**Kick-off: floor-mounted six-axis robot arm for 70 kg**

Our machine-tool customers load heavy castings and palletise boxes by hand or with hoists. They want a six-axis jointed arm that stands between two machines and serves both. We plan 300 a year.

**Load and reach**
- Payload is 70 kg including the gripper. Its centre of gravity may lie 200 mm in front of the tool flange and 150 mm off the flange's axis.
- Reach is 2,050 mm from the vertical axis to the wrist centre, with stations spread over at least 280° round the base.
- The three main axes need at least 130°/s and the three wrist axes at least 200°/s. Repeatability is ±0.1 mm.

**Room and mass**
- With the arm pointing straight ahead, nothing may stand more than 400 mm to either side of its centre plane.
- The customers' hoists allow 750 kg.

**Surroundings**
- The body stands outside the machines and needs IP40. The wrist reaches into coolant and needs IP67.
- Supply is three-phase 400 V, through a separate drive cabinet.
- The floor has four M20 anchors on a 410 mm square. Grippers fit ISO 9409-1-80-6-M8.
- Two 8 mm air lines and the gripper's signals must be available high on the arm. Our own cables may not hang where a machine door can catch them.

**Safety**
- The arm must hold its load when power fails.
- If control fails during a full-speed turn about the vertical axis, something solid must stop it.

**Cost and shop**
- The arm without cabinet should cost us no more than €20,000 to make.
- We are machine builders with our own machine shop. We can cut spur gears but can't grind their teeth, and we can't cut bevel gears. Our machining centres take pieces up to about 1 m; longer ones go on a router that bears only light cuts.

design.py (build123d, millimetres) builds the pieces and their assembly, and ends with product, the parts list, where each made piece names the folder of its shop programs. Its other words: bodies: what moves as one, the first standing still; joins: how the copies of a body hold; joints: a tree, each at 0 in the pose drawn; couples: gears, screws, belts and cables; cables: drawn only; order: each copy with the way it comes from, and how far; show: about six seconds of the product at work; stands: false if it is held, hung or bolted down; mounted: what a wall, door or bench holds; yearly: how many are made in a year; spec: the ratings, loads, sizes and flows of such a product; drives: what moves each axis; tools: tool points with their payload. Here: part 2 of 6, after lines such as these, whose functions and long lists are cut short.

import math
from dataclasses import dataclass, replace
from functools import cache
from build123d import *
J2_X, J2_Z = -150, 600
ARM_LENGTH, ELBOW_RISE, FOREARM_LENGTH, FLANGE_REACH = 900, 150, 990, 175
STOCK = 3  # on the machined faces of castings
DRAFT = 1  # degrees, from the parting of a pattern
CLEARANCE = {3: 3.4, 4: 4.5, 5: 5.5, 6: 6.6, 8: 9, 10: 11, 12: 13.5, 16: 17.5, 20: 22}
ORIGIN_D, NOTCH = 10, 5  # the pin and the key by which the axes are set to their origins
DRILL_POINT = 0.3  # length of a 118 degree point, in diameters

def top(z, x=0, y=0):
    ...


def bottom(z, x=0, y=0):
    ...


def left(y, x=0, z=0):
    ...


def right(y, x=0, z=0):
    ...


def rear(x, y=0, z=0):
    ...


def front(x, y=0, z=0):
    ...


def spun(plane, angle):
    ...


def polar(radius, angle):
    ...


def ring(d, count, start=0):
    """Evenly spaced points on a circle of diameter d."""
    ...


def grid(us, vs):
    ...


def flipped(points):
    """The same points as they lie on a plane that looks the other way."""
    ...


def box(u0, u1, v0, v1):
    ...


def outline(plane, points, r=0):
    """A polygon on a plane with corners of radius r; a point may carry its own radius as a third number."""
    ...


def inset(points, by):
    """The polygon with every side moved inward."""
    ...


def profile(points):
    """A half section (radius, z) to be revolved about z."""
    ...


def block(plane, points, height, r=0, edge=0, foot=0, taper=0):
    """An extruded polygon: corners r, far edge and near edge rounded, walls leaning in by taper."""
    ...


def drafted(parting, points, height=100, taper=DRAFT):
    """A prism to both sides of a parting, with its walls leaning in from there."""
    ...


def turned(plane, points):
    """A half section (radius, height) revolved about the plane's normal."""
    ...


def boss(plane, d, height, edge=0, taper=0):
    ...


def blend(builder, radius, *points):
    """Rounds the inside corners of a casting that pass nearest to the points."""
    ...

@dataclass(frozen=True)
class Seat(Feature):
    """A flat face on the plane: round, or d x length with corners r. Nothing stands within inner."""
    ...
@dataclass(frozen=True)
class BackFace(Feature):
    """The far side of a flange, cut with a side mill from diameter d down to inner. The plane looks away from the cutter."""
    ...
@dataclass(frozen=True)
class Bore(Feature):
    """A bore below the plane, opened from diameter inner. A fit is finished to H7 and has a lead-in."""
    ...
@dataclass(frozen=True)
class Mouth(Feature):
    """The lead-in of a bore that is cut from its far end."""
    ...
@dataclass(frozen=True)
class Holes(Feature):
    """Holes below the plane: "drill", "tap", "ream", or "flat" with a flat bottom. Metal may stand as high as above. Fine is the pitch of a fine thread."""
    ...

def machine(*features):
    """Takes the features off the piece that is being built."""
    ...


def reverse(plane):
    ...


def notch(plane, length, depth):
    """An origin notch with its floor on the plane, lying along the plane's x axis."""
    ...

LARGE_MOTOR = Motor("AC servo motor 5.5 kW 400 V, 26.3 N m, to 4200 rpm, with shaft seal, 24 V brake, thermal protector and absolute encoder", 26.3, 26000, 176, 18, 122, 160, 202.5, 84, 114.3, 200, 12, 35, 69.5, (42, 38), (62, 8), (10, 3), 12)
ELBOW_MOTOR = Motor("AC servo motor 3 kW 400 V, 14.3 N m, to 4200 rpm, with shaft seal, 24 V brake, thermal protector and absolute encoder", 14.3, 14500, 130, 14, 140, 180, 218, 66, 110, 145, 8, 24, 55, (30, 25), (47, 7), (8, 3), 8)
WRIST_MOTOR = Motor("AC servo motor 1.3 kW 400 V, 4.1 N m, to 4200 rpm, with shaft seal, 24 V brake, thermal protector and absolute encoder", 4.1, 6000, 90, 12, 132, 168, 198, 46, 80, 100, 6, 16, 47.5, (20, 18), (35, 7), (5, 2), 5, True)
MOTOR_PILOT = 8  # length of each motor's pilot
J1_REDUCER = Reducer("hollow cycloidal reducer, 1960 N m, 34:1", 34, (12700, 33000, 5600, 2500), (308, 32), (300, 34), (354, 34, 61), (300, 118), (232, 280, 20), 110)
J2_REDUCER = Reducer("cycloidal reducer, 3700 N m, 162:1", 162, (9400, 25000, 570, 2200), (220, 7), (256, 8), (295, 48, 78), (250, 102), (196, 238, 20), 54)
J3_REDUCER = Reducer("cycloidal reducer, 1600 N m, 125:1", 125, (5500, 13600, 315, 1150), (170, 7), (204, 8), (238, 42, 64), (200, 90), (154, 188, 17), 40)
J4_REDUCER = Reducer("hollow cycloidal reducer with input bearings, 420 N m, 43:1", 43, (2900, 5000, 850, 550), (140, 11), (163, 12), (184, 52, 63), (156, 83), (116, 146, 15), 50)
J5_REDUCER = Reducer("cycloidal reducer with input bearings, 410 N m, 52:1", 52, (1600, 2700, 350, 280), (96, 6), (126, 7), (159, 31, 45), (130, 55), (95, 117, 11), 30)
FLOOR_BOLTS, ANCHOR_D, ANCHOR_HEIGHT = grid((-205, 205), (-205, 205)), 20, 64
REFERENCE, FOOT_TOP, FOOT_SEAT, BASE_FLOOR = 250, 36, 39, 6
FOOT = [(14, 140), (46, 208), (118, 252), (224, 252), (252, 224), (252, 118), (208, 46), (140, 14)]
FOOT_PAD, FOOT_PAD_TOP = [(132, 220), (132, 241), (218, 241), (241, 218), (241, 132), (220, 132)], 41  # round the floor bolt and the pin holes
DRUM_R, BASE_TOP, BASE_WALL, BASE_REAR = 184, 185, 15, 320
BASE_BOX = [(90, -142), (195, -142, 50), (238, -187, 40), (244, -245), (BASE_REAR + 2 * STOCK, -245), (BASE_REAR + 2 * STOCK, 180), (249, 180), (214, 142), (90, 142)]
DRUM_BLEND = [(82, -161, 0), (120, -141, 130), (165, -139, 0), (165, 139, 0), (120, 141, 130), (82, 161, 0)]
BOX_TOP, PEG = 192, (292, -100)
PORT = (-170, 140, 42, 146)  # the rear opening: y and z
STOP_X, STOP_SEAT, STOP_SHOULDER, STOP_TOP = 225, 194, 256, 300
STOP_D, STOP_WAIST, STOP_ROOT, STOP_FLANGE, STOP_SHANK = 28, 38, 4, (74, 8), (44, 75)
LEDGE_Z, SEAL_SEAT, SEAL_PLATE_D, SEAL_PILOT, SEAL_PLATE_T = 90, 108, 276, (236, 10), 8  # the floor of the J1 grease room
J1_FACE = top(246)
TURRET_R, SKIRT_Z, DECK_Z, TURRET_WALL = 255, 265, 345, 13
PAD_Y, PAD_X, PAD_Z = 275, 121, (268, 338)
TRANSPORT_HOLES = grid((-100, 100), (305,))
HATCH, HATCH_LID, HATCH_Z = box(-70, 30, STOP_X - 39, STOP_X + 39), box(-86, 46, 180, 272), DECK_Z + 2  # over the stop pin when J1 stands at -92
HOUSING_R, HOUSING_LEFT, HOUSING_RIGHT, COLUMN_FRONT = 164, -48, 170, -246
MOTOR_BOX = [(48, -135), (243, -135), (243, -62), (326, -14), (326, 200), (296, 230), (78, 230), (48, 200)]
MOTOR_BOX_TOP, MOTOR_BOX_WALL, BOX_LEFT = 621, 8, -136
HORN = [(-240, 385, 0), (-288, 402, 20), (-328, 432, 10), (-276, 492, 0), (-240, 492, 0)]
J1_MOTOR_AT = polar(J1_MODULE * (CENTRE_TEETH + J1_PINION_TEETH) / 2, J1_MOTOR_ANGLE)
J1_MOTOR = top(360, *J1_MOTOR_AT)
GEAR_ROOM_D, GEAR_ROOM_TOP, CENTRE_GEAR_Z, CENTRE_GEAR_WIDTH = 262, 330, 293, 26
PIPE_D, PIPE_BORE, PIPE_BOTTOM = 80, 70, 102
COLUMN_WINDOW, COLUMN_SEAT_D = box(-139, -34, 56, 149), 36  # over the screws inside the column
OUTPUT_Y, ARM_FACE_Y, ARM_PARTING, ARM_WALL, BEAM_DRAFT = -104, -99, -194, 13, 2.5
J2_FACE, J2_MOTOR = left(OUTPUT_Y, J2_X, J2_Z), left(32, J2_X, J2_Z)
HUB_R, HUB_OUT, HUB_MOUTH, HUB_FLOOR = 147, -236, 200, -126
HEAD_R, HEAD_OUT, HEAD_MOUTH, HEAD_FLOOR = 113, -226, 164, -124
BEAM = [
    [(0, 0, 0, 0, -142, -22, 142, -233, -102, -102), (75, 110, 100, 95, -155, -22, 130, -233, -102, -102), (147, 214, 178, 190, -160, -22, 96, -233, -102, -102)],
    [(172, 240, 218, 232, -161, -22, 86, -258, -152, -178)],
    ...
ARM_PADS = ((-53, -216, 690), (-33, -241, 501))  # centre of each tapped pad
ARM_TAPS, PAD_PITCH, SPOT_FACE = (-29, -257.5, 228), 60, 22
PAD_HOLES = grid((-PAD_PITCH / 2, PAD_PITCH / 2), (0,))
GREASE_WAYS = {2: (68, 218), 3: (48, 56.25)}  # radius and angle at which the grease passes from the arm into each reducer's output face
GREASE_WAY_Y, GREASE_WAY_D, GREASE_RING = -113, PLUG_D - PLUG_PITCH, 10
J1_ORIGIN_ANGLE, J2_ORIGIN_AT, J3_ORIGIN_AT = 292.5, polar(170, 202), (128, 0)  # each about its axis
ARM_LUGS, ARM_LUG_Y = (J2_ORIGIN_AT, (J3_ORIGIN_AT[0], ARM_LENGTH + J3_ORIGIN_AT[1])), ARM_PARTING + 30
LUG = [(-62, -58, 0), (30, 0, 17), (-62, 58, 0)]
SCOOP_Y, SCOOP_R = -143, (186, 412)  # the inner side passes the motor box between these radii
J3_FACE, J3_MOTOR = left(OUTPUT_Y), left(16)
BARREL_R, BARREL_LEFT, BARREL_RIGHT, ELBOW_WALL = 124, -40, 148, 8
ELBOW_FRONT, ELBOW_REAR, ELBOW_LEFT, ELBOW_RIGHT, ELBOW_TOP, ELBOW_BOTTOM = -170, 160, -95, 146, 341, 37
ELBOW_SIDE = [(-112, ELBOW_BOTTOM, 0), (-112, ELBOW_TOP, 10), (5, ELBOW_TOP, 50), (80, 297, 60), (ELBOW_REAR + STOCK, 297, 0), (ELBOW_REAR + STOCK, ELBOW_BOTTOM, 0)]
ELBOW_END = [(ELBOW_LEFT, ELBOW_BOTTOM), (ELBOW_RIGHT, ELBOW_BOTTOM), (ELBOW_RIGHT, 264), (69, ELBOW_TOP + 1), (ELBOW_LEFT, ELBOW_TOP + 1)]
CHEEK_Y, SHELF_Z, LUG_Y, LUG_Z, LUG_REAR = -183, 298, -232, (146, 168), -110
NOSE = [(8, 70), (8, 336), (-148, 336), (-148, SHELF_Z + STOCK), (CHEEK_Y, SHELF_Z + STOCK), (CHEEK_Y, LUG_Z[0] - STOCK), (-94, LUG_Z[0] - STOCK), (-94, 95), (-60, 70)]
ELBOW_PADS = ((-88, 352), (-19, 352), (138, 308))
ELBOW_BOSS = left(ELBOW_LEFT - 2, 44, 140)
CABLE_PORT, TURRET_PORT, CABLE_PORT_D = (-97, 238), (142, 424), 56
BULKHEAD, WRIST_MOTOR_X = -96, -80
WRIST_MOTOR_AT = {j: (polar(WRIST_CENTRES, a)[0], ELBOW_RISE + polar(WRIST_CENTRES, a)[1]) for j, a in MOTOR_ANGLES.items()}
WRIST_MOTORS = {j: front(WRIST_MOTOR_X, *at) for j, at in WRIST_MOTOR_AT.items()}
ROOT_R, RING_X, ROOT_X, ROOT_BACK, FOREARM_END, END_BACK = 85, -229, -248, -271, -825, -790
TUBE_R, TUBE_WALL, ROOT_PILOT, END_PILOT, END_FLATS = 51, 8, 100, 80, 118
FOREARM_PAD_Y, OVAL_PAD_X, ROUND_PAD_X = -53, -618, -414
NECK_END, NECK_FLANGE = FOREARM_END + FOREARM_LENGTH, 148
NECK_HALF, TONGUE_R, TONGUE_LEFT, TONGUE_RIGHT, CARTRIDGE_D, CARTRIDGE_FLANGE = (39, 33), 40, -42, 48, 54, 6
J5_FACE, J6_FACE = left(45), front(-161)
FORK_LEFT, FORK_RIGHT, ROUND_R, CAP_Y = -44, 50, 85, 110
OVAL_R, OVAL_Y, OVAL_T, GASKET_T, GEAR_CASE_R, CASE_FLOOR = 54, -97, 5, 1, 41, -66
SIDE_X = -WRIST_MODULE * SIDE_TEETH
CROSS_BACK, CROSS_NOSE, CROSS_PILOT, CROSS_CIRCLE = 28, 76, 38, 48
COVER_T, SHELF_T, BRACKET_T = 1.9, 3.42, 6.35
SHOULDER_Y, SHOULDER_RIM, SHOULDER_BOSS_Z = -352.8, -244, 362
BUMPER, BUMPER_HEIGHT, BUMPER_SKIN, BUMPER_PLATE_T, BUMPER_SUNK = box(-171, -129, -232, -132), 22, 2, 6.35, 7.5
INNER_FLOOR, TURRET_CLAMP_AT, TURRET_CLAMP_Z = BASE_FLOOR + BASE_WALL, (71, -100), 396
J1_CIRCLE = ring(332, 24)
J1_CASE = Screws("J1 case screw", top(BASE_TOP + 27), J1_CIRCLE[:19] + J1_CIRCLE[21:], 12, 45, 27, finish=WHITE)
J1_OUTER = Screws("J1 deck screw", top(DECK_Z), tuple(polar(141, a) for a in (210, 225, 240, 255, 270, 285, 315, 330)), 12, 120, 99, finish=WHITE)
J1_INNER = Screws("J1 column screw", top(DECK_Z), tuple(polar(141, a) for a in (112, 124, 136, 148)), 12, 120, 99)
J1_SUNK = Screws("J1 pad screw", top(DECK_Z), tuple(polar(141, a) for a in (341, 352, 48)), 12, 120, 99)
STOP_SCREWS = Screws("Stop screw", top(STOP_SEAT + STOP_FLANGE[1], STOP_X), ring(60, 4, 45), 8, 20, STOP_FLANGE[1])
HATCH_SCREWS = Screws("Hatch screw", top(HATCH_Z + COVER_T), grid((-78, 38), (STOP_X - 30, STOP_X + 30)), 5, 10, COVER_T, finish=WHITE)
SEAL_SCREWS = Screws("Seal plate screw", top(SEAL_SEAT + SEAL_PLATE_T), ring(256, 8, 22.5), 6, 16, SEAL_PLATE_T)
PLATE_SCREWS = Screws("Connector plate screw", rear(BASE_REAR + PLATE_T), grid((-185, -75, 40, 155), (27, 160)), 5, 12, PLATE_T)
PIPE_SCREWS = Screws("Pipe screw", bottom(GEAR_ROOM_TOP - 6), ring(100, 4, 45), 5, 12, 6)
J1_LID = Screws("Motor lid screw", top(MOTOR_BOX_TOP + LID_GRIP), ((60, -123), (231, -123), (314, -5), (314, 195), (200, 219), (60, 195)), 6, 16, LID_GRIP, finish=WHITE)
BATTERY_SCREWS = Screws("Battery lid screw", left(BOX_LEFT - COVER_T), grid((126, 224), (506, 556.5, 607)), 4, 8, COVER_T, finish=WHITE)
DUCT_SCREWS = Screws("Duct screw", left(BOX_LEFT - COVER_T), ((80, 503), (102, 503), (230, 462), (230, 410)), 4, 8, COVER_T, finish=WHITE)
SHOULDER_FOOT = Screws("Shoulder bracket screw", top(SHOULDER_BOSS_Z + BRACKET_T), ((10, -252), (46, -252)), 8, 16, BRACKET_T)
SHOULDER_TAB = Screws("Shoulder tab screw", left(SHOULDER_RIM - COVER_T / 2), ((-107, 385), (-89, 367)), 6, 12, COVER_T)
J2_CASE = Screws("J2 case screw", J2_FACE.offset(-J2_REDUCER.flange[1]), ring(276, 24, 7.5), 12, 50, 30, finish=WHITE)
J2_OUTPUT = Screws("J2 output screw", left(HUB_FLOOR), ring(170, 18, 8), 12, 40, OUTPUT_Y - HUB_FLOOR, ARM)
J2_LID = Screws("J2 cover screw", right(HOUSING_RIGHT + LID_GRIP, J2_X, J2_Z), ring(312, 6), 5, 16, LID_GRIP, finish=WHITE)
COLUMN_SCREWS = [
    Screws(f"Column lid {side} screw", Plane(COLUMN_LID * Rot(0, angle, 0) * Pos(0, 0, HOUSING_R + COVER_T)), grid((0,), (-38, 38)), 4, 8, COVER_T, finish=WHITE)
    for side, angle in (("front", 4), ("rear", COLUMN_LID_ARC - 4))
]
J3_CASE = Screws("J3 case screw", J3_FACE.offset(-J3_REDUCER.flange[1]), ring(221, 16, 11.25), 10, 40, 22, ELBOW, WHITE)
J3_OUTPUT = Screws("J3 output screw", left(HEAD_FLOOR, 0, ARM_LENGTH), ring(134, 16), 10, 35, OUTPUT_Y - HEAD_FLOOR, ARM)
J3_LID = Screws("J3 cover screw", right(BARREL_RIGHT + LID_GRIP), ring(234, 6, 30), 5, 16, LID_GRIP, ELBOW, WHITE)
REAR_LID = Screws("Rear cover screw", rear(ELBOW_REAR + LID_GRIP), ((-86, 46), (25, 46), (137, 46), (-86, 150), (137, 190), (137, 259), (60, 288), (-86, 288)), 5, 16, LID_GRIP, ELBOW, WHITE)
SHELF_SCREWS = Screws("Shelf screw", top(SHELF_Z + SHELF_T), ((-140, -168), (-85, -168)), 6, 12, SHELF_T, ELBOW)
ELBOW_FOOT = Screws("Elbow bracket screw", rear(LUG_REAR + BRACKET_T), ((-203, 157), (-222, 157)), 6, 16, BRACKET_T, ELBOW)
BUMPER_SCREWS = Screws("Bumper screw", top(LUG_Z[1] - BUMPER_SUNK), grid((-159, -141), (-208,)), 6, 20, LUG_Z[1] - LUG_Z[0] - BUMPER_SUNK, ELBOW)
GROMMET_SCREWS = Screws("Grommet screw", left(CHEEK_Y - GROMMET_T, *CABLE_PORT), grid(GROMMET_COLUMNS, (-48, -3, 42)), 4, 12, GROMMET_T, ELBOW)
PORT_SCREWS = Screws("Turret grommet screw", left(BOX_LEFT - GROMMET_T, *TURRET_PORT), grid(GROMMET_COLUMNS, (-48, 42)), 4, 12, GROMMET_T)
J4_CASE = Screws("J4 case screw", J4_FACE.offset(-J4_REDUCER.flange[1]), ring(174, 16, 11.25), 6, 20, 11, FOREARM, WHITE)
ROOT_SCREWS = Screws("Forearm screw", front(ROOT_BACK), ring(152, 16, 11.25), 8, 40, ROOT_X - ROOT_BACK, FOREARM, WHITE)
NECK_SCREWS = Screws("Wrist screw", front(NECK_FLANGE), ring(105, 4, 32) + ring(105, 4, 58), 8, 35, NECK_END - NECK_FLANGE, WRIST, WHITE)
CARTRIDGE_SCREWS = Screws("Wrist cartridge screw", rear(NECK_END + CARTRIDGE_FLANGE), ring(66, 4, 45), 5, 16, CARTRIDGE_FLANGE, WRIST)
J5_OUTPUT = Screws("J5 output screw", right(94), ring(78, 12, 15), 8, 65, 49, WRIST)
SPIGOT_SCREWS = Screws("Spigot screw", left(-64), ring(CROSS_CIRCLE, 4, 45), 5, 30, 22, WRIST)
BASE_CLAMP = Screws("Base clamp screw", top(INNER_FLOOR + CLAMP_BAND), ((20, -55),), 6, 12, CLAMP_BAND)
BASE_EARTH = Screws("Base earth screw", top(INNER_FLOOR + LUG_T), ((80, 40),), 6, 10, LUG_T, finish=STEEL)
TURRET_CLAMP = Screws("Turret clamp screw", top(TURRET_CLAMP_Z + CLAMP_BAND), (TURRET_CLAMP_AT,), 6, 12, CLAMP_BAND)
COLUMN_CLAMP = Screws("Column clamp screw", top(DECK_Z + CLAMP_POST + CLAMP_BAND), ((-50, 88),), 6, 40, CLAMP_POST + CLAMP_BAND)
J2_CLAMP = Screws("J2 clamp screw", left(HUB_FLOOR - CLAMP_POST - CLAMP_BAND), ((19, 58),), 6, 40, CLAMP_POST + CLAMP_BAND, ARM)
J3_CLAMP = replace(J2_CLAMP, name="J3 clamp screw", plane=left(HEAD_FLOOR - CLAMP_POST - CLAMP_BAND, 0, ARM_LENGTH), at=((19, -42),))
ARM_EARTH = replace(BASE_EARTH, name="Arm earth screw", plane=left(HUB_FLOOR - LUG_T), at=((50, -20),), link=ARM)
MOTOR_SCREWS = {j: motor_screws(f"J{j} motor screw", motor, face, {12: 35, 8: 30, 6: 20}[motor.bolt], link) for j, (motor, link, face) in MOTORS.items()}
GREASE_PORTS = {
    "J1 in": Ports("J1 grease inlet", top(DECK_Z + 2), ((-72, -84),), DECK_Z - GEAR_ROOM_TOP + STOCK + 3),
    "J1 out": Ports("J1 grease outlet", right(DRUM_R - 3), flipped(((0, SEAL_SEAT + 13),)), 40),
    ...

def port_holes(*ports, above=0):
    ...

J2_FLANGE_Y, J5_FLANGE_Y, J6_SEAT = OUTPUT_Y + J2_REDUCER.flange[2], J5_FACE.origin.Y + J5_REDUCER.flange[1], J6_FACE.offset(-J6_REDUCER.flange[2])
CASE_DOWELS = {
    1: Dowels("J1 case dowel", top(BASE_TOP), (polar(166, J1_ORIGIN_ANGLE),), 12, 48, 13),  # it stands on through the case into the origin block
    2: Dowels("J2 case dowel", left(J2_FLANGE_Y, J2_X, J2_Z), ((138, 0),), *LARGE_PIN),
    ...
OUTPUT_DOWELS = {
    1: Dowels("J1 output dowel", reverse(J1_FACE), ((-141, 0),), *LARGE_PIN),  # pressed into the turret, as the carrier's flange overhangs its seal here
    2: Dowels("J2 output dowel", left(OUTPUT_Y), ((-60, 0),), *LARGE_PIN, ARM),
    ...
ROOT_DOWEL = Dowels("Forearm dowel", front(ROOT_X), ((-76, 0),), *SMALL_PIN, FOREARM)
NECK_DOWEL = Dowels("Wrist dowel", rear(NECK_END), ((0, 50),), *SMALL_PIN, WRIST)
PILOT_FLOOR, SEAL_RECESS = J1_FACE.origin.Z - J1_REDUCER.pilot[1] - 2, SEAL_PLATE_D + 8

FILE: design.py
@cache
def base_skin():
    with BuildPart() as foot:
        add(block(top(BASE_FLOOR), FOOT, FOOT_TOP - BASE_FLOOR, r=22, edge=9, taper=DRAFT))
        add(block(top(-STOCK), [(128, 244), (219, 244), (244, 219), (244, 128), (165, 110), (110, 165)], STOCK + BASE_FLOOR + 1, r=12, taper=-DRAFT))
        add([block(spun(top(FOOT_TOP - 6), angle), box(170, 206, -21, 21), 14, r=6, edge=3, taper=3) for angle in (24, 66)])  # levelling pads
    with BuildPart() as skin:
        revolve(profile([(0, BASE_FLOOR), (DRUM_R + 22, BASE_FLOOR), (DRUM_R + 21, FOOT_TOP, 5), (DRUM_R, FOOT_TOP, 15), (DRUM_R - 5, BASE_TOP + STOCK), (0, BASE_TOP + STOCK)]), Axis.Z)
        add(block(top(BASE_FLOOR), BASE_BOX, BOX_TOP - BASE_FLOOR, r=12, edge=6, taper=DRAFT))
        extrude(outline(rear(230), [(-165, BOX_TOP + 1), (-250, BOX_TOP + 1), (-250, BOX_TOP - 22)]), 100, mode=Mode.SUBTRACT)
        with PolarLocations(0, 4):
            add(foot.part)
        add(block(top(BOX_TOP - 20), box(225, 292, -260, -212), 30, r=8, taper=-3), mode=Mode.SUBTRACT)
        add(block(top(BOX_TOP - 8), [(156, -136), (198, -136), (229, -168), (229, -107), (156, -107)], 14, r=5, edge=2, taper=3))  # pad for the rating plate
        add([boss(top(BOX_TOP - 8, *PEG), 46, 36, edge=4, taper=4), boss(top(BOX_TOP - 8, STOP_X), STOP_FLANGE[0] + 2, STOP_SEAT + STOCK - BOX_TOP + 8, taper=3)])
        blend(skin, 10, (175, -141, FOOT_TOP), (185, 141, FOOT_TOP))
        blend(skin, 5, (270, PEG[1], BOX_TOP))
        with PolarLocations(0, 4):
            add(block(top(FOOT_TOP - 6), FOOT_PAD, FOOT_PAD_TOP - FOOT_TOP + 6, r=9, edge=3, taper=8))
        add(block(top(FOOT_TOP - 6), DRUM_BLEND, BASE_TOP - FOOT_TOP + 6, taper=DRAFT))
    return skin.part


@cache
def base_room():
    """The hollow for the harness, open at the rear, and the ledge over it that carries the seal plate."""
    y0, y1, z0, z1 = PORT
    floor = INNER_FLOOR
    with BuildPart() as room:
        add(block(top(floor), [(120, -125), (203, -125), (254, -178), (260, -228), (303, -228), (303, 163), (257, 163), (222, 125), (120, 125)], 121, r=8, edge=6, foot=6))
        add(block(top(floor + 20), [(200, -122), (254, -170), (303, -170), (303, 160), (257, 160), (222, 122), (200, 122)], BOX_TOP - 17 - floor - 20, r=7, edge=6))
        add(block(top(LEDGE_Z), box(100, 200, -140, 140), 60) & boss(top(LEDGE_Z), 2 * (DRUM_R - 19), 60), mode=Mode.SUBTRACT)
        add(boss(bottom(BOX_TOP - 8, STOP_X), STOP_FLANGE[0] + 2, STOP_SHANK[1] + 2, edge=8, taper=2), mode=Mode.SUBTRACT)
        ledge, seat, pilot = (d / 2 - STOCK for d in (SEAL_PILOT[0], SEAL_RECESS, J1_REDUCER.pilot[0]))
        wall = [(DRUM_R - 17, floor, 12), (DRUM_R - 19, LEDGE_Z, 10), (ledge, LEDGE_Z), (ledge, SEAL_SEAT + STOCK), (seat, SEAL_SEAT + STOCK), (seat, PILOT_FLOOR + STOCK), (pilot, PILOT_FLOOR + STOCK)]
        revolve(profile([(0, floor), *wall, (pilot - 2, BASE_TOP + 40), (0, BASE_TOP + 40)]), Axis.Z)
        add(block(rear(290), box(y0, y1, z0, z1), 60, r=14))
    return room.part


DRAIN_FILTER = (0, 8, 3)  # bore, outside and thickness of the porous disc in each drain hole, which keeps a 1 mm wire out
BASE_DRAINS = Holes("Drain holes", top(INNER_FLOOR), ring(190, 6), DRAIN_FILTER[1], BASE_WALL, "ream", through=True)
FOOT_PINS = Holes("Foot pin holes", top(FOOT_PAD_TOP), grid((-230,), (-156, 156)) + grid((-156, 156), (-230, 230)), 10, FOOT_PAD_TOP + STOCK, through=True)
BASE_JIG = [BASE_DRAINS, FOOT_PINS, BASE_CLAMP.tapped(BASE_WALL), BASE_EARTH.tapped(BASE_WALL), *port_holes("J1 out", above=1)]
FRONT_REFERENCE = Seat("Front reference face", bottom(FOOT_SEAT + 1), 20, 130, r=10, height=FOOT_SEAT + 1 - BASE_FLOOR, at=grid((-REFERENCE - 10,), (-169, 169)))
BASE_CUTS = [
    Seat("Foot soles", bottom(0), 156, 156, r=40, height=2 * STOCK, at=grid((-178, 178), (-178, 178))),
    replace(FRONT_REFERENCE, name="Side reference face", d=130, length=20, at=grid((-169, 169), (REFERENCE + 10,))),
    Holes("Floor bolt holes", bottom(0), FLOOR_BOLTS, CLEARANCE[ANCHOR_D], FOOT_SEAT + STOCK, through=True),
    Seat("J1 reducer face", top(BASE_TOP), 360, height=BOX_TOP - BASE_TOP + 1, inner=290),
    Bore("J1 reducer pilot", top(BASE_TOP), J1_REDUCER.pilot[0], BASE_TOP - PILOT_FLOOR, inner=SEAL_RECESS - 2 * STOCK),
    Bore("Seal plate seat", top(PILOT_FLOOR), SEAL_RECESS, PILOT_FLOOR - SEAL_SEAT, inner=SEAL_PILOT[0] - 2 * STOCK, fit=False),
    Bore("Seal plate pilot", top(SEAL_SEAT), SEAL_PILOT[0], SEAL_SEAT - LEDGE_Z + 1, inner=SEAL_PILOT[0] - 2 * STOCK),
    Seat("Floor bolt seats", top(FOOT_SEAT), 58, at=FLOOR_BOLTS),
    Seat("Stop pin seat", top(STOP_SEAT, STOP_X), STOP_FLANGE[0] + 8),
    Bore("Stop pin bore", top(STOP_SEAT, STOP_X), STOP_SHANK[0], STOP_SHANK[1] + 14),
    replace(J1_CASE, at=J1_CIRCLE).tapped(),
    STOP_SCREWS.tapped(),
    SEAL_SCREWS.tapped(),
    CASE_DOWELS[1].below(),
    Seat("Connector plate face", rear(BASE_REAR, -32, 95), 450, 210, height=2 * STOCK + 1),
    PLATE_SCREWS.tapped(),
]


def make_base():
    with BuildPart() as base:
        add(base_skin())
        add(base_room(), mode=Mode.SUBTRACT)
        machine(*BASE_JIG, FRONT_REFERENCE, *BASE_CUTS)
    return base.part


# ================================================================ Turret
ORIGIN_RIB, ORIGIN_BOSS_Z = [(-312, 604), (-325, 524, 14), (-262, 478), (-250, 560)], 300


def motor_box(wall, z0, z1):
    """The box round the J1 motor, or with a wall the room in it. Its floor rises where it overhangs the deck."""
    with BuildPart() as body:
        extrude(outline(top(z0), inset(MOTOR_BOX, wall), 14 - wall), z1 - z0)
        extrude(outline(left(240), [(252, z0), (340, z0), (340, z0 + 58)]), 400, mode=Mode.SUBTRACT)
    return body.part


@cache
def turret_skin():
    low, high = PAD_Z
    with BuildPart() as skin:
        revolve(profile([(0, 243), (156, 243), (158, SKIRT_Z), (TURRET_R, SKIRT_Z, 6), (TURRET_R - 2, 335, 22), (165, DECK_Z + 2, 60), (0, DECK_Z + 2)]), Axis.Z)
        for face in (left(-190), right(190)):  # pads for the transport brackets
            v = face.y_dir.Z
            add(block(face, box(-PAD_X, PAD_X, low * v, high * v), PAD_Y + STOCK - 190, r=4))
        add([block(left(6 - PAD_Y), box(-80, 80, z0, z1), 20, r=4) for z0, z1 in ((low - 9, high - 22), (high - 14, high + 9))], mode=Mode.SUBTRACT)
        column = [(COLUMN_FRONT, J2_Z - 40), (COLUMN_FRONT, 350, 12), (-205, 325, 0), (52, 325, 0), (52, 470, 0), (4, J2_Z - 40)]
        add(block(left(HOUSING_RIGHT - 2), column, HOUSING_RIGHT - HOUSING_LEFT - 4, edge=0))
        add(turned(left(HOUSING_RIGHT + STOCK, J2_X, J2_Z), [(0, 0), (HOUSING_R, 0), (HOUSING_R, HOUSING_RIGHT + STOCK - HOUSING_LEFT, 5), (0, HOUSING_RIGHT + STOCK - HOUSING_LEFT)]))
        add(block(top(330), [(-243, 24), (-243, -22), (-205, -62), (-165, -62), (-150, -30), (-150, 24)], 62, r=10, edge=7))
        add(boss(top(DECK_Z + 3, -103, HOUSING_LEFT - 24), 62, 96, edge=12), mode=Mode.SUBTRACT)  # flute for the deck screws
        add(block(left(82), HORN, 52, edge=6, foot=6))
        add(block(left(62), [(-258, 700), (-258, 770), (-170, 770), (-170, 700)], 46, r=6, edge=3, foot=3))
        add(block(left(44), ORIGIN_RIB, 44 - HOUSING_LEFT))
        add(block(top(330), box(-45, 70, -97, -20), 128, r=14, edge=10))  # hood over the harness
        add(motor_box(0, 330, MOTOR_BOX_TOP + STOCK))
        add(block(left(-130), [(68, 356), (196, 356), (196, 396), (240, 396), (240, 618), (68, 618)], -130 - BOX_LEFT + STOCK, r=8))
        add(block(top(330), box(-4, 60, -272, -232), SHOULDER_BOSS_Z + STOCK - 330, r=8))
        add(block(left(-216), [(-120, 330), (-120, 388), (-108, 400), (-74, 366), (-74, 330)], -216 - SHOULDER_RIM - COVER_T / 2 + STOCK, r=5))
        blend(skin, 10, (COLUMN_FRONT, 30, 430), (-91, 168, DECK_Z), (-45, -46, 398), (-220, -46, 362), (-PAD_X, 224, 294), (-PAD_X, -224, 294), (48, 61, 478))
        blend(skin, 4, (-258, 39, 723))
        add(block(top(330), box(-87, 52, 160, 273), HATCH_Z - 330, r=6))  # seat of the hatch's lid
    return skin.part


@cache
def turret_room():
    """The hollows: under the deck, the gear room, the column, the J2 housing and the motor box."""
    wall = TURRET_WALL
    with BuildPart() as column:
        add(block(left(HOUSING_RIGHT - 2 - wall), [(COLUMN_FRONT + wall, 520), (COLUMN_FRONT + wall, 358), (-208, DECK_Z), (39, DECK_Z), (39, 466), (10, 520)], HOUSING_RIGHT - HOUSING_LEFT - 8 - 2 * wall, r=8))
        add(boss(left(J2_MOTOR.origin.Y + STOCK, J2_X, J2_Z), 2 * HOUSING_R - 4, 100), mode=Mode.SUBTRACT)
        add([boss(top(DECK_Z - 1, *at), COLUMN_SEAT_D - 4, STOCK + 1) for at in J1_INNER.at], mode=Mode.SUBTRACT)
    with BuildPart() as channel:
        revolve(profile([(158, 235), (TURRET_R - wall, 235), (TURRET_R - wall, 322, 8), (158, 332, 8)]), Axis.Z)
        add(boss(bottom(340, *J1_MOTOR_AT), 98, 80, edge=8), mode=Mode.SUBTRACT)
        add(block(bottom(340), box(-260, -206, -32, 32), 340 - SKIRT_Z - 2, r=5), mode=Mode.SUBTRACT)  # dog that meets the J1 stop pin
        add(boss(bottom(340, *CASE_DOWELS[1].at[0]), 28, 340 - ORIGIN_BOSS_Z, edge=3), mode=Mode.SUBTRACT)
    with BuildPart() as box_room:
        add(motor_box(MOTOR_BOX_WALL, DECK_Z + 1, MOTOR_BOX_TOP + 30))
        add(block(top(340, *J1_MOTOR_AT), box(-88, 88, -88, 88), J1_MOTOR.origin.Z + STOCK - 340, r=25), mode=Mode.SUBTRACT)
        for x, y in J1_LID.at:
            add(turned(top(MOTOR_BOX_TOP, x, y), [(0, -42), (11, -24), (11, 40), (0, 40)]), mode=Mode.SUBTRACT)
    with BuildPart() as room:
        add([column.part, channel.part, box_room.part])
        mouth, r = GEAR_ROOM_D / 2 - STOCK, GEAR_ROOM_D / 2 - 1
        revolve(profile([(0, 230), (mouth, 230), (mouth, 252), (r, 255), (r, GEAR_ROOM_TOP - STOCK, 5), (0, GEAR_ROOM_TOP - STOCK)]), Axis.Z)
        add(boss(top(320), PIPE_D - 2 * STOCK, 40))
        add(boss(bottom(380, *J1_MOTOR_AT), 84, 109, edge=4))
        add(boss(left(HOUSING_RIGHT + 30, J2_X, J2_Z), 2 * (HOUSING_R - 15), HOUSING_RIGHT + 30 - J2_MOTOR.origin.Y - STOCK, edge=8))
        add(turned(left(0, J2_X, J2_Z), [(0, -50), (54, -50), (54, 1), (122, 1, 3), (122, -J2_FLANGE_Y + STOCK), (146, -J2_FLANGE_Y + STOCK, 3), (146, 80), (0, 80)]))
        add(block(top(DECK_Z + 3), [(-33, -85), (80, -85), (80, -40), (30, 10), (-33, 10)], 98, r=8, edge=6))
        add(boss(left(-120, *TURRET_PORT), CABLE_PORT_D + 8, 40))
        add(block(left(-120), box(136, 214, 516, 597), 40, r=8))
        add(block(top(J2_Z + 60), COLUMN_WINDOW, 120, r=COLUMN_SEAT_D / 2 - 3))
        add(block(top(SKIRT_Z - 10), HATCH, 120, r=20))
        add(boss(top(DECK_Z, *TURRET_CLAMP_AT), 22, TURRET_CLAMP_Z - DECK_Z, taper=2), mode=Mode.SUBTRACT)
    return room.part


TURRET_JIG = [
    Holes("Drain holes", top(345), tuple(polar(215, a) for a in (235, 280, 315)), 8, 30, through=True),
    *port_holes("J1 in", "J2 out"),
    *(screws.tapped() for screws in (TURRET_CLAMP, COLUMN_CLAMP, HATCH_SCREWS, *COLUMN_SCREWS)),
]
TURRET_CUTS = [
    Seat("J1 output face", bottom(J1_FACE.origin.Z), 320, inner=250),
    Bore("J1 output pilot", bottom(J1_FACE.origin.Z), GEAR_ROOM_D, 10, inner=GEAR_ROOM_D - 2 * STOCK),
    Seat("Pipe flange seat", bottom(GEAR_ROOM_TOP), 118, inner=70),
    Bore("Pipe pilot", bottom(GEAR_ROOM_TOP), PIPE_D, DECK_Z - GEAR_ROOM_TOP + 4, inner=PIPE_D - 2 * STOCK),
    *(screws.clear_from_behind(beyond) for screws, beyond in ((J1_OUTER, 4), (J1_INNER, 4), (J1_SUNK, 19))),
    OUTPUT_DOWELS[1].below(),
    Holes("J1 origin hole", bottom(ORIGIN_BOSS_Z), flipped(CASE_DOWELS[1].at), ORIGIN_D, DECK_Z + 3 - ORIGIN_BOSS_Z, "ream", through=True),
    PIPE_SCREWS.tapped(),
    Seat("Lid face", top(MOTOR_BOX_TOP, 187, 48), 300, 386),
    Seat("J1 motor face", J1_MOTOR, 180, 180),
    Bore("J1 motor pilot", J1_MOTOR, LARGE_MOTOR.pilot, MOTOR_PILOT + 1, inner=84),
    Seat("Shoulder bracket seat", top(SHOULDER_BOSS_Z, 28, -252), 80, 56),
    J1_OUTER.sunk(4),
    replace(J1_INNER.sunk(STOCK), d=COLUMN_SEAT_D),
    J1_SUNK.sunk(15),
    MOTOR_SCREWS[1].tapped(),
    J1_LID.tapped(),
    SHOULDER_FOOT.tapped(),
    Bore("J2 flange recess", left(HOUSING_LEFT, J2_X, J2_Z), J2_REDUCER.flange[0] + 3, J2_FLANGE_Y - HOUSING_LEFT, inner=240, fit=False),
    Bore("J2 reducer pilot", left(J2_FLANGE_Y, J2_X, J2_Z), J2_REDUCER.pilot[0], 2 - J2_FLANGE_Y, inner=104),
    Bore("J2 motor pilot", left(2, J2_X, J2_Z), LARGE_MOTOR.pilot, 34, inner=108),
    Seat("Left transport pad", left(-PAD_Y, 0, 303), 280, 88, r=40),
    Seat("Battery lid and duct face", left(BOX_LEFT, 156, 488), 190, 278),
    Seat("Cover tab seat", left(SHOULDER_RIM + COVER_T / 2, -97, 376), 76, 72),
    J2_CASE.tapped(),
    CASE_DOWELS[2].below(),
    Holes("J2 origin hole", left(HOUSING_LEFT, J2_X, J2_Z), (J2_ORIGIN_AT,), ORIGIN_D, 20, "ream"),
    Holes("Left transport threads", left(-PAD_Y), TRANSPORT_HOLES, 16, 28, "tap"),
    replace(BATTERY_SCREWS.tapped(), depth=11),
    DUCT_SCREWS.tapped(through=9),
    PORT_SCREWS.tapped(through=9),
    SHOULDER_TAB.tapped(),
    Seat("J2 cover face", right(HOUSING_RIGHT, J2_X, J2_Z), 2 * HOUSING_R + 6, inner=290),
    Seat("J2 motor face", right(J2_MOTOR.origin.Y, J2_X, J2_Z), 236, inner=104),
    Seat("Right transport pad", right(PAD_Y, 0, 303), 280, 88, r=40),
    Mouth("J2 motor pilot", right(J2_MOTOR.origin.Y, J2_X, J2_Z), LARGE_MOTOR.pilot),
    MOTOR_SCREWS[2].tapped(),
    J2_LID.tapped(),
    Holes("Right transport threads", right(PAD_Y), flipped(TRANSPORT_HOLES), 16, 28, "tap"),
]


def make_turret():
    with BuildPart() as turret:
        add(turret_skin())
        add(turret_room(), mode=Mode.SUBTRACT)
        machine(*TURRET_JIG, *TURRET_CUTS)
    return turret.part


# ================================================================ Lower arm
def parting_line(row):
    """The points (z, x) at which a section's front and rear side cross the parting."""
    z_of, z_or, z_ir, z_if, x0, _, x1, outer, inner_rear, inner_front = row
    return [(z_out + (z_in - z_out) * (ARM_PARTING - outer) / (y_in - outer), x) for z_out, z_in, y_in, x in ((z_of, z_if, inner_front, x0), (z_or, z_ir, inner_rear, x1))]


def widest(side, z):
    """The x of the beam's front (0) or rear (1) on the parting, at height z."""
    points = [parting_line(row)[side] for run in BEAM for row in run]
    (z0, x0), (z1, x1) = next((pair for pair in zip(points, points[1:]) if z <= pair[1][0]), points[-2:])
    return x0 + (x1 - x0) * (z - z0) / (z1 - z0)


def beam_section(row, wall):
    """One section of the beam: widest at the parting, with a ridge on the outer side and four round corners."""
    z_of, z_or, z_ir, z_if, _, ridge, _, outer, inner_rear, inner_front = row
    outer, inner_rear, inner_front = outer + wall, inner_rear - wall, inner_front - wall
    draft, parting = math.tan(math.radians(BEAM_DRAFT)), ARM_PARTING if not wall else (outer + min(inner_rear, inner_front)) / 2

    def side(k, way, y_in, z_out, z_in):
        spots = ((outer, z_out), (parting, z_out + (z_in - z_out) * (parting - outer) / (y_in - outer)), (y_in, z_in))
        return [Vector(widest(k, z) + way * (wall + draft * abs(y - parting)), y, z) for y, z in spots]

    corners = [*side(0, 1, inner_front, z_of, z_if)[::-1], Vector(ridge, outer, z_of), *side(1, -1, inner_rear, z_or, z_ir)]
    legs = [min(16, 0.85 * abs(p.Y - parting)) * (k in (0, 2, 4, 6)) for k, p in enumerate(corners)]
    edges = []
    for k, p in enumerate(corners):
        before, after = corners[k - 1], corners[(k + 1) % 7]
        leave = p + (after - p).normalized() * legs[k]
        if legs[k]:
            edges.append(Edge.make_bezier(p + (before - p).normalized() * legs[k], p, leave))
        edges.append(Edge.make_line(leave, after + (p - after).normalized() * legs[(k + 1) % 7]))
    return Wire(edges)


def beam(wall=0):
    """The beam between the hubs, lofted run by run so that its creases stay sharp; with a wall, the room in it."""
    runs = [[beam_section(row, wall) for row in run] for run in BEAM]
    if wall:
        runs[-1] = runs[-1][:-1]
    faces = [Face(runs[0][0]), Face(runs[-1][-1])]
    for before, run in zip([[], *runs], runs):
        faces += Shell.make_loft(before[-1:] + run).faces()
    return Solid(Shell(faces)).fix()


def scoop(wall):
    """The ring that the motor box sweeps through the beam when the arm leans far back."""
    near, far = SCOOP_R[0] - wall / 2, SCOOP_R[1] + wall / 2
    section = outline(Plane.XY, [(near - 30 - wall, -90, 0), (near, SCOOP_Y - wall, 12), (far, SCOOP_Y - wall, 12), (far + 60 + wall, -90, 0)])
    onward = Vector(0, -math.tan(math.radians(3 * DRAFT)), 1).rotate(Axis.Y, -96 - wall / 4)
    return Solid.revolve(section, 110, Axis((0, 0, 0), (0, -1, 0))).split(Plane((0, SCOOP_Y - wall, 0), z_dir=onward), Keep.BOTTOM)


def hub(z, r, out, crown):
    """A round end of the arm, widest at the parting, crowned toward its outer face."""
    inner = -ARM_FACE_Y - STOCK
    return turned(left(0, 0, z), [(0, inner), (r - 2.5, inner, 4), (r, -ARM_PARTING), (r - 0.5, -ARM_PARTING + 8, 10), (r - crown, -out, 14), (0, -out)])


@cache
def arm_skin():
    with BuildPart() as skin:
        add(beam())
        add(scoop(0), mode=Mode.SUBTRACT)
        add(hub(0, HUB_R, HUB_OUT, 28))
        add(hub(ARM_LENGTH, HEAD_R, HEAD_OUT, 12))
        for x, y, z in ARM_PADS:
            add(block(left(y + 13, x, z), box(-45, 45, -15, 15), 13 + STOCK, r=14.5, taper=8))
        for x, z in ARM_LUGS:
            lug = spun(right(ARM_PARTING, x, z), -math.degrees(math.atan2(z - ARM_LENGTH * (z > 0), x)))
            add([block(side, LUG, height, edge=4, taper=DRAFT) for side, height in ((lug, ARM_LUG_Y - ARM_PARTING), (reverse(lug), 6))])
        blend(skin, 5, (-33, -232, 515), (-43, -211, 676))
        blend(skin, 10, (-135, -164, -55), (113, -200, 904))
    return skin.part


@cache
def arm_room():
    """The cable way from hub to hub, and its mouths."""
    with BuildPart() as room:
        add(beam(ARM_WALL))
        add(scoop(ARM_WALL), mode=Mode.SUBTRACT)
        for z, r, out, mouth, floor in ((0, HUB_R, HUB_OUT, HUB_MOUTH, HUB_FLOOR), (ARM_LENGTH, HEAD_R, HEAD_OUT, HEAD_MOUTH, HEAD_FLOOR)):
            add(boss(left(-90, 0, z), mouth + 14, -floor + STOCK - 90), mode=Mode.SUBTRACT)
            add(turned(left(0, 0, z), [(0, -floor + STOCK), (r - 15, -floor + STOCK, 6), (r - 15, -out - 36, 12), (mouth / 2, -out - 16, 3), (mouth / 2 - 1.5, -out + 30), (0, -out + 30)]))
    return room.part


BLANKING_D, SEAT_RELIEF = 10, 40
BLANKING_PLUG = Plane((-127.8, -153, 828), (0, 1, 0), (-1, 0, 0.14))
ARM_JIG = [
    Holes("Blanking plug thread", BLANKING_PLUG, ((0, 0),), BLANKING_D, ARM_WALL + 3, "tap", through=True, above=1),
    *port_holes("J2 in", "J3 in", above=1),
    *(Holes("Grease way", right(OUTPUT_Y, 0, z), flipped((polar(*GREASE_WAYS[j]),)), GREASE_WAY_D - 1, OUTPUT_Y - GREASE_WAY_Y) for j, z in ((2, 0), (3, ARM_LENGTH))),
]

ARM_CUTS = [
    Seat("J2 hub face", right(ARM_FACE_Y), 2 * HUB_R, inner=200),
    Bore("J2 pilot", right(ARM_FACE_Y), J2_REDUCER.hub[0], ARM_FACE_Y - OUTPUT_Y),
    Seat("J3 hub face", right(ARM_FACE_Y, 0, ARM_LENGTH), 2 * HEAD_R, inner=150),
    Bore("J3 pilot", right(ARM_FACE_Y, 0, ARM_LENGTH), J3_REDUCER.hub[0], ARM_FACE_Y - OUTPUT_Y),
    Bore("Run-out for the wheel", right(OUTPUT_Y), SEAT_RELIEF, 0.5, at=flipped(((0, 0), (0, ARM_LENGTH))), fit=False),
    J2_OUTPUT.clear_from_behind(STOCK),
    J3_OUTPUT.clear_from_behind(STOCK),
    OUTPUT_DOWELS[2].above(through=J2_OUTPUT.grip),
    OUTPUT_DOWELS[3].above(through=J3_OUTPUT.grip),
    Holes("Origin holes", right(ARM_LUG_Y), flipped(ARM_LUGS), ORIGIN_D, 36, "ream", through=True),
    Seat("J2 screw seats", J2_OUTPUT.plane, HUB_MOUTH - 6),
    Seat("J3 screw seats", J3_OUTPUT.plane, HEAD_MOUTH - 6),
    *(screws.tapped() for screws in (J2_CLAMP, J3_CLAMP, ARM_EARTH)),
    *(Seat("Pad", left(y, x, z), 100, 52) for x, y, z in ARM_PADS),
    Seat("Spot faces", left(ARM_TAPS[1], ARM_TAPS[0], ARM_TAPS[2]), SPOT_FACE, at=PAD_HOLES),
    *(Holes("Pad threads", left(y, x, z), PAD_HOLES, 6, 8, "tap", above=STOCK) for x, y, z in ARM_PADS),
    Holes("Wall threads", left(ARM_TAPS[1], ARM_TAPS[0], ARM_TAPS[2]), PAD_HOLES, 6, 6, "tap", above=STOCK),  # shallow, to stay out of the cable way
]


def make_lower_arm():
    with BuildPart() as arm:
        add(arm_skin())
        add(arm_room(), mode=Mode.SUBTRACT)
        machine(*ARM_JIG, *ARM_CUTS)
    return arm.part


# ================================================================ Elbow housing
J4_FLANGE_SEAT = front(ELBOW_FRONT, 0, ELBOW_RISE)
J3_RELIEF_R = 128
# The user's threads in the left wall end blind, in bosses on its inside, so that the motor room stays shut
SIDE_BOSS_THREAD = Holes("Side boss thread", ELBOW_BOSS, ((0, 0),), 12, 14, "tap")
SIDE_PAD_THREADS = Holes("Side pad threads", left(ELBOW_LEFT - 2), ((112, 123), (142, 123), (128, 270)), 6, 9, "tap")
BOSS_FLOOR = 3  # behind the drill's point


def elbow_box(wall):
    """The box round the wrist motors; with a wall, the room in it from the motors' face to the rear."""
    side = ELBOW_SIDE
    if wall:
        side = [(WRIST_MOTOR_X - STOCK + 2, ELBOW_BOTTOM + wall, 4), (WRIST_MOTOR_X - STOCK + 2, ELBOW_TOP - wall, 4), (3, ELBOW_TOP - wall, 42), (78, 297 - wall, 68), (190, 297 - wall, 0), (190, ELBOW_BOTTOM + wall, 0)]
    with BuildPart() as body:
        extrude(outline(left(160), side), 270)
        extrude(outline(rear(-130), inset(ELBOW_END, wall - 0.5 * bool(wall) + 0.2), 12 - wall), 330, mode=Mode.INTERSECT)
    return body.part


@cache
def elbow_skin():
    with BuildPart() as skin:
        add(elbow_box(0))
        add(block(left(BARREL_LEFT - 2), box(-120, -90, 30, 72), 70), mode=Mode.SUBTRACT)
        add(block(rear(ELBOW_FRONT - 1), NOSE, 126, r=6, edge=4, foot=4))
        add(boss(front(-100, 0, ELBOW_RISE), 190, -100 - ELBOW_FRONT + STOCK, edge=3))
        for j in (5, 6):
            add(boss(front(-100, *WRIST_MOTOR_AT[j]), 90, 48, edge=12))
        add(boss(left(BARREL_LEFT - 2), 2 * J3_RELIEF_R, 70), mode=Mode.SUBTRACT)
        add(turned(left(BARREL_RIGHT + STOCK), [(0, 0), (BARREL_R, 0), (BARREL_R, BARREL_RIGHT - BARREL_LEFT + 2 * STOCK), (0, BARREL_RIGHT - BARREL_LEFT + 2 * STOCK)]))
        add(block(top(LUG_Z[0] - STOCK), box(ELBOW_FRONT + 1, LUG_REAR + STOCK, LUG_Y, CHEEK_Y + 10), LUG_Z[1] - LUG_Z[0] + STOCK, r=4))
        for x, z in ELBOW_PADS:
            add(block(top(z - 18, x, 3), box(-21, 21, -62, 62), 18 + STOCK, r=8, taper=8))
        add(block(left(ELBOW_LEFT + 4), [(95, 108), (158, 108), (158, 286), (95, 286), (95, 246), (142, 246), (142, 158), (95, 158)], 6, r=5))  # side pad
        add(boss(right(BARREL_LEFT + 2, *J3_ORIGIN_AT), 26, 26, edge=5))
        add(boss(reverse(ELBOW_BOSS), 34, 6))
        blend(skin, 8, (-112, 92, 249), (-112, 8, 287), (-112, 15, 56))
        add(boss(front(-100, *WRIST_MOTOR_AT[4]), 90, 60, edge=12))
        add(boss(reverse(GREASE_PORTS["J4 in"].plane), 22, 50, taper=-25))
    return skin.part


@cache
def elbow_room():
    """The hollows for the motors, the wrist gears and the harness."""
    wall = ELBOW_WALL
    with BuildPart() as motors:
        add(elbow_box(wall))
        add(boss(left(J3_MOTOR.origin.Y + STOCK), 2 * BARREL_R - 4, 130), mode=Mode.SUBTRACT)
        add(boss(left(BARREL_LEFT + 5), 2 * (J3_RELIEF_R + wall), 70), mode=Mode.SUBTRACT)
        for y, z in REAR_LID.at:
            add(turned(rear(ELBOW_REAR, y, z), [(0, -34), (8.5, -20), (8.5, 40), (0, 40)]), mode=Mode.SUBTRACT)
        for holes in (SIDE_BOSS_THREAD, SIDE_PAD_THREADS):
            height = holes.drill_depth + DRILL_POINT * holes.drill + BOSS_FLOOR
            add([boss(reverse(Plane(place)), 2 * holes.d + 4, height, edge=3) for place in holes.places()], mode=Mode.SUBTRACT)
        add(block(top(LUG_Z[1] + 4), box(ELBOW_FRONT + 9, -54, CHEEK_Y + 12, -100), SHELF_Z - 14 - LUG_Z[1] - 4, r=6, edge=4, foot=4))
        add(block(top(250), box(ELBOW_FRONT + 9, -54, -139, -80), 328 - 250, r=6, edge=4))
        add(block(top(283), box(ELBOW_FRONT + 9, -54, -110, 0), 327 - 283, r=6, edge=4, foot=4))
        add(boss(left(CHEEK_Y + 20, *CABLE_PORT), CABLE_PORT_D, 40))
        add(boss(left(BARREL_RIGHT + 30), 2 * (BARREL_R - 14), BARREL_RIGHT + 30 - J3_MOTOR.origin.Y - STOCK, edge=6))
        for y, z in WRIST_MOTOR_AT.values():
            add(block(rear(BULKHEAD, y, z), box(-45, 45, -45, 45), WRIST_MOTOR_X + STOCK - BULKHEAD, r=16), mode=Mode.SUBTRACT)
    with BuildPart() as room:
        add(motors.part)
        add(turned(left(0), [(0, -30), (52, -30), (52, 13), (97, 13, 3), (97, 70), (0, 70)]))
        add(boss(rear(-200, 0, ELBOW_RISE), J4_REDUCER.pilot[0] - 2 * STOCK, 200 + BULKHEAD, edge=12))
        for j, (y, z) in WRIST_MOTOR_AT.items():
            add(boss(front(-70, y, z), 74, 79 if j == 4 else 70, edge=8))
    return room.part


ELBOW_JIG = [
    *port_holes("J3 out", "J4 in"),
    *port_holes("J4 out", above=2),
    Holes("Lug thread", left(LUG_Y, -144, 157), ((0, 0),), 6, 6, "tap"),
    SIDE_BOSS_THREAD,
]
ELBOW_CUTS = [
    Seat("J3 reducer face", left(BARREL_LEFT), 2 * J3_RELIEF_R - 2, inner=190),
    Bore("J3 reducer pilot", left(BARREL_LEFT), J3_REDUCER.pilot[0], 30, inner=100),
    Bore("J3 motor pilot", left(BARREL_LEFT + 30), ELBOW_MOTOR.pilot, 30, inner=104),
    J3_CASE.tapped(),
    CASE_DOWELS[3].below(),
    Holes("J3 origin hole", left(BARREL_LEFT + 2), (J3_ORIGIN_AT,), ORIGIN_D, 15, "ream", above=2),
    GROMMET_SCREWS.tapped(through=13),
    SIDE_PAD_THREADS,
    Seat("J3 cover face", right(BARREL_RIGHT), 2 * BARREL_R + 6, inner=216),
    Seat("J3 motor face", right(J3_MOTOR.origin.Y), 172, inner=100),
    Mouth("J3 motor pilot", right(J3_MOTOR.origin.Y), ELBOW_MOTOR.pilot),
    MOTOR_SCREWS[3].tapped(),
    replace(J3_LID.tapped(), depth=12),  # two of them open into the motor room
    Seat("J4 reducer face", J4_FLANGE_SEAT, 192, inner=146),
    Seat("Spot face for the grease plug", GREASE_PORTS["J4 out"].plane, SPOT_FACE),
    Bore("J4 reducer pilot", J4_FLANGE_SEAT, J4_REDUCER.pilot[0], 24, inner=150),
    Bore("J6 shaft bearing seat", front(BULKHEAD, 0, ELBOW_RISE), 28, 9),  # the bearing floats
    replace(J4_CASE.tapped(), plane=J4_FLANGE_SEAT),
    CASE_DOWELS[4].below(),
    Seat("Rear cover face", rear(ELBOW_REAR, 25, 167), 262, 282),
    Seat("Wrist motor faces", rear(WRIST_MOTOR_X), 98, 98, at=tuple(WRIST_MOTOR_AT.values())),
    Bore("Wrist motor pilots", rear(WRIST_MOTOR_X), WRIST_MOTOR.pilot, MOTOR_PILOT + 1, inner=74, at=tuple(WRIST_MOTOR_AT.values())),
    Bore("J6 pinion room", rear(WRIST_MOTOR_X - MOTOR_PILOT - 1, *WRIST_MOTOR_AT[6]), 77, 24, inner=70, fit=False),
    Seat("Cover bracket seat", rear(LUG_REAR, -219, 156), 68, 56),
    *(MOTOR_SCREWS[j].tapped() for j in WRIST_MOTORS),
    REAR_LID.tapped(),
    ELBOW_FOOT.tapped(),
    *(Seat("Top pad", top(z, x, 3), 52, 140) for x, z in ELBOW_PADS),
    Seat("Shelf seat", top(SHELF_Z, -108, -176), 160, 50),
    *(Holes("Top pad threads", top(z, x, 3), grid((0,), (-40, 40)), 8, 10, "tap") for x, z in ELBOW_PADS),
    SHELF_SCREWS.tapped(),
    BUMPER_SCREWS.sunk(BUMPER_SUNK),
    Seat("Bumper seat", bottom(LUG_Z[0], -150, -185), 60, 116),
    BUMPER_SCREWS.clear_from_behind(),
]


def make_elbow_housing():
    with BuildPart() as elbow:
        add(elbow_skin())
        add(elbow_room(), mode=Mode.SUBTRACT)
        machine(*ELBOW_CUTS, *ELBOW_JIG)
    return elbow.part


# ================================================================ Forearm
def octagon(across):
    return ring(across / math.cos(math.radians(22.5)), 8, 22.5)


@cache
def forearm_skin():
    with BuildPart() as skin:
        shape = [(0, -ROOT_X - STOCK), (ROOT_R, -ROOT_X - STOCK), (ROOT_R, -ROOT_BACK + 1.5), (60, -ROOT_BACK + 4, 5), (55, 356, 4), (TUBE_R + 1, 360, 4), (TUBE_R, 382, 100)]
        shape += [(TUBE_R, 712, 60), (41, 768, 20), (43, -END_BACK - 4, 8), (52, -END_BACK + 4), (0, -END_BACK + 4)]
        add(turned(front(0), shape))
        add(block(front(END_BACK + 1), octagon(END_FLATS + 0.2), END_BACK - FOREARM_END + STOCK + 1, r=14, foot=5) & drafted(left(0), box(FOREARM_END - 20, END_BACK, -END_FLATS / 2, END_FLATS / 2)))
        add(block(left(-40, OVAL_PAD_X), box(-40, 40, -22, 22), -40 - FOREARM_PAD_Y + 2, r=21.5, taper=6))
        add(boss(left(-40, ROUND_PAD_X), 50, -40 - FOREARM_PAD_Y + 2, taper=6))
    return skin.part


@cache
def forearm_room():
    """The bore for the wrist shafts; the wall thickens toward the root."""
    r = TUBE_R - TUBE_WALL
    return turned(front(0), [(0, 190), (47, 200), (47, 266, 10), (r - 2, 290, 20), (r - 3, 382, 100), (r + 1, 712, 40), (34, 770, 20), (33, 875), (0, 882)])


FOREARM_PAD_HOLES = tuple((OVAL_PAD_X - 4 + u, v) for u, v in grid((-20, 0, 20), (-10, 10))) + grid((ROUND_PAD_X,), (-10, 10))
FOREARM_CUTS = [
    Seat("Root face", rear(ROOT_X), 2 * ROOT_R + 6, inner=90),
    Bore("Root pilot", rear(ROOT_X), ROOT_PILOT, 7, inner=94),
    BackFace("Screw seats", rear(ROOT_BACK), 2 * ROOT_R + 6, 136),
    ROOT_SCREWS.clear_from_behind(),
    ROOT_DOWEL.above(),
    Seat("Wrist face", front(FOREARM_END), 134, inner=62),
    Bore("Wrist pilot", front(FOREARM_END), END_PILOT, CARTRIDGE_FLANGE + 5.5, inner=66),
    replace(NECK_SCREWS.tapped(), plane=front(FOREARM_END)),
    replace(NECK_DOWEL.above(), plane=front(FOREARM_END)),
    Seat("Pads", left(FOREARM_PAD_Y), 96, 56, at=((OVAL_PAD_X, 0), (ROUND_PAD_X, 0))),
    Holes("Pad threads", left(FOREARM_PAD_Y), FOREARM_PAD_HOLES, 5, 6, "tap"),
]


def make_forearm():
    with BuildPart() as forearm:
        add(forearm_skin())
        add(forearm_room(), mode=Mode.SUBTRACT)
        machine(*FOREARM_CUTS)
    return forearm.part


# ================================================================ Wrist body
@cache
def wrist_skin():
    y, z = NECK_HALF
    with BuildPart() as skin:
        necks = ((0, y, z), (100, y, z), (124, y + 1, z + 3), (NECK_FLANGE - 1, y + 5, z + 10))
        loft([outline(rear(x), [(w, 0, 0), (w - 0.8, h), (0.8 - w, h), (-w, 0, 0), (0.8 - w, -h), (w - 0.8, -h)], min(w, h) * share) for (x, w, h), share in zip(necks, (0.4, 0.4, 0.6, 0.95))], ruled=True)
        add(block(rear(NECK_FLANGE - 4), octagon(END_FLATS + 0.2), 30, r=14) & drafted(top(0), box(NECK_FLANGE - STOCK, NECK_END + STOCK, -END_FLATS / 2, END_FLATS / 2)))
        add(turned(right(0), [(0, -60), (TONGUE_R, -60), (TONGUE_R, 18, 4), (52, 26, 4), (52, 60), (0, 60)]) & drafted(top(0), box(-60, 60, TONGUE_LEFT - STOCK, TONGUE_RIGHT + STOCK)))
        add(block(left(-y + 4), box(30, 116, -11, 11), 6.5, r=10.5, edge=1.5))
    return skin.part


@cache
def wrist_room():
    """The bevel gear room and its three mouths."""
    with BuildPart() as room:
        add(boss(rear(0), CARTRIDGE_D - 2 * STOCK, NECK_END + 30))
        add(turned(right(0), [(0, -70), (16, -70), (16, -27), (29, -27, 6), (29, 27, 4), (24, 27), (24, 80), (0, 80)]))
    return room.part


WRIST_JIG = port_holes("bevels in", "bevels out")
WRIST_CUTS = [
    Seat("Forearm face", rear(NECK_END), 134, inner=44),
    Bore("Cartridge bore", rear(NECK_END), CARTRIDGE_D, NECK_END - 20, inner=CARTRIDGE_D - 2 * STOCK),
    BackFace("Screw seats", rear(NECK_FLANGE), 134, 91),
    NECK_SCREWS.clear_from_behind(),
    CARTRIDGE_SCREWS.tapped(),
    NECK_DOWEL.below(),
    Seat("Reducer face", right(TONGUE_RIGHT), 110, inner=90),
    Bore("J5 output pilot", right(TONGUE_RIGHT), J5_REDUCER.hub[0], TONGUE_RIGHT - J5_FACE.origin.Y, inner=44),
    Bore("Bevel gear mouth", right(J5_FACE.origin.Y), CARTRIDGE_D, 22, inner=48, fit=False),
    replace(J5_OUTPUT, at=J5_OUTPUT.at[1:-1]).tapped(),
    replace(J5_OUTPUT, name="J5 output screw over the bore", at=(J5_OUTPUT.at[0], J5_OUTPUT.at[-1])).tapped(through=22),
    OUTPUT_DOWELS[5].below(),
    Seat("Spigot face", left(TONGUE_LEFT), 86, inner=28),
    Bore("Spigot pilot", left(TONGUE_LEFT), CROSS_PILOT, 17, inner=32),
    SPIGOT_SCREWS.tapped(),
    notch(left(-NECK_HALF[0] + 1, 103), 18, 4),
]


def make_wrist_body():
    with BuildPart() as wrist:
        add(wrist_skin())
        add(wrist_room(), mode=Mode.SUBTRACT)
        machine(*WRIST_CUTS, *WRIST_JIG)
    return wrist.part


# ================================================================ Tilting housing
def oval(y, r, height, foot):
    """The gear case, from y outward, with its inner edge rounded."""
    with BuildPart() as body:
        with BuildSketch(left(y, SIDE_X / 2)):
            SlotCenterToCenter(-SIDE_X, 2 * r)
        extrude(amount=height)
        fillet(body.faces().sort_by(Axis.Y)[-1].edges(), foot)
    return body.part


@cache
def fork_skin():
    nose = J6_SEAT.origin.X - STOCK
    with BuildPart() as wedge:
        extrude(outline(left(70), [(nose - 1, -67), (-95, -68, 10), (-42, 0, 14), (-95, 68, 10), (nose - 1, 67)]), 140)
        extrude(outline(rear(-130), [(67.5, 0, 0), (66, 69), (-66, 69), (-67.5, 0, 0), (-66, -69), (66, -69)], 38), 100, mode=Mode.INTERSECT)
        add(drafted(top(0), box(nose, 0, -80, 80)), mode=Mode.INTERSECT)
        add(drafted(top(0), [(0, 15), (-43, 15), (-55, 23), (-55, FORK_RIGHT), (0, FORK_RIGHT)], taper=-DRAFT), mode=Mode.SUBTRACT)  # clears the wrist body's reducer flange
    with BuildPart() as skin:
        add(wedge.part)
        add(oval(FORK_LEFT, OVAL_R + 1, 60, 5) & drafted(top(0), box(-140, 70, OVAL_Y - STOCK, FORK_LEFT - 0.1)))
        add(turned(right(0), [(0, 40), (70, 40), (72, 55), (ROUND_R, 58, 3), (ROUND_R, 90), (0, 90)]) & drafted(top(0), box(-100, 100, FORK_RIGHT + 0.1, J5_FLANGE_Y + STOCK)))
        add(block(right(54), [(-30, -79), (-112, -52, 10), (-112, 52, 10), (-30, 79)], 18, edge=5) & drafted(top(0), box(-111.9, 0, 55, 71.9)))
        add(boss(reverse(GREASE_PORTS["J6 in"].plane), 13, 9, taper=-50))
    return skin.part


@cache
def fork_room():
    """The gear case, the room of the second bevel pair and the cored bores."""
    with BuildPart() as room:
        add(oval(CASE_FLOOR - STOCK, GEAR_CASE_R, 60, 1.5))
        add(boss(left(-30), 66, 50))
        add(boss(right(-80, SIDE_X), CROSS_PILOT - 2 * STOCK, 60))
        add(turned(right(0, SIDE_X), [(0, -27), (20.5, -27, 3), (20.5, 21, 12), (0, 21)]))
        add(turned(front(0), [(0, -SIDE_X), (20.5, -SIDE_X), (20.5, 84), (38, 105), (49, 105), (49, 150), (0, 150)]))
        add(boss(right(FORK_RIGHT), J5_REDUCER.body[0] - 2 * STOCK, 60))
    return room.part


FORK_JIG = port_holes("oval in", "J6 in", above=1)
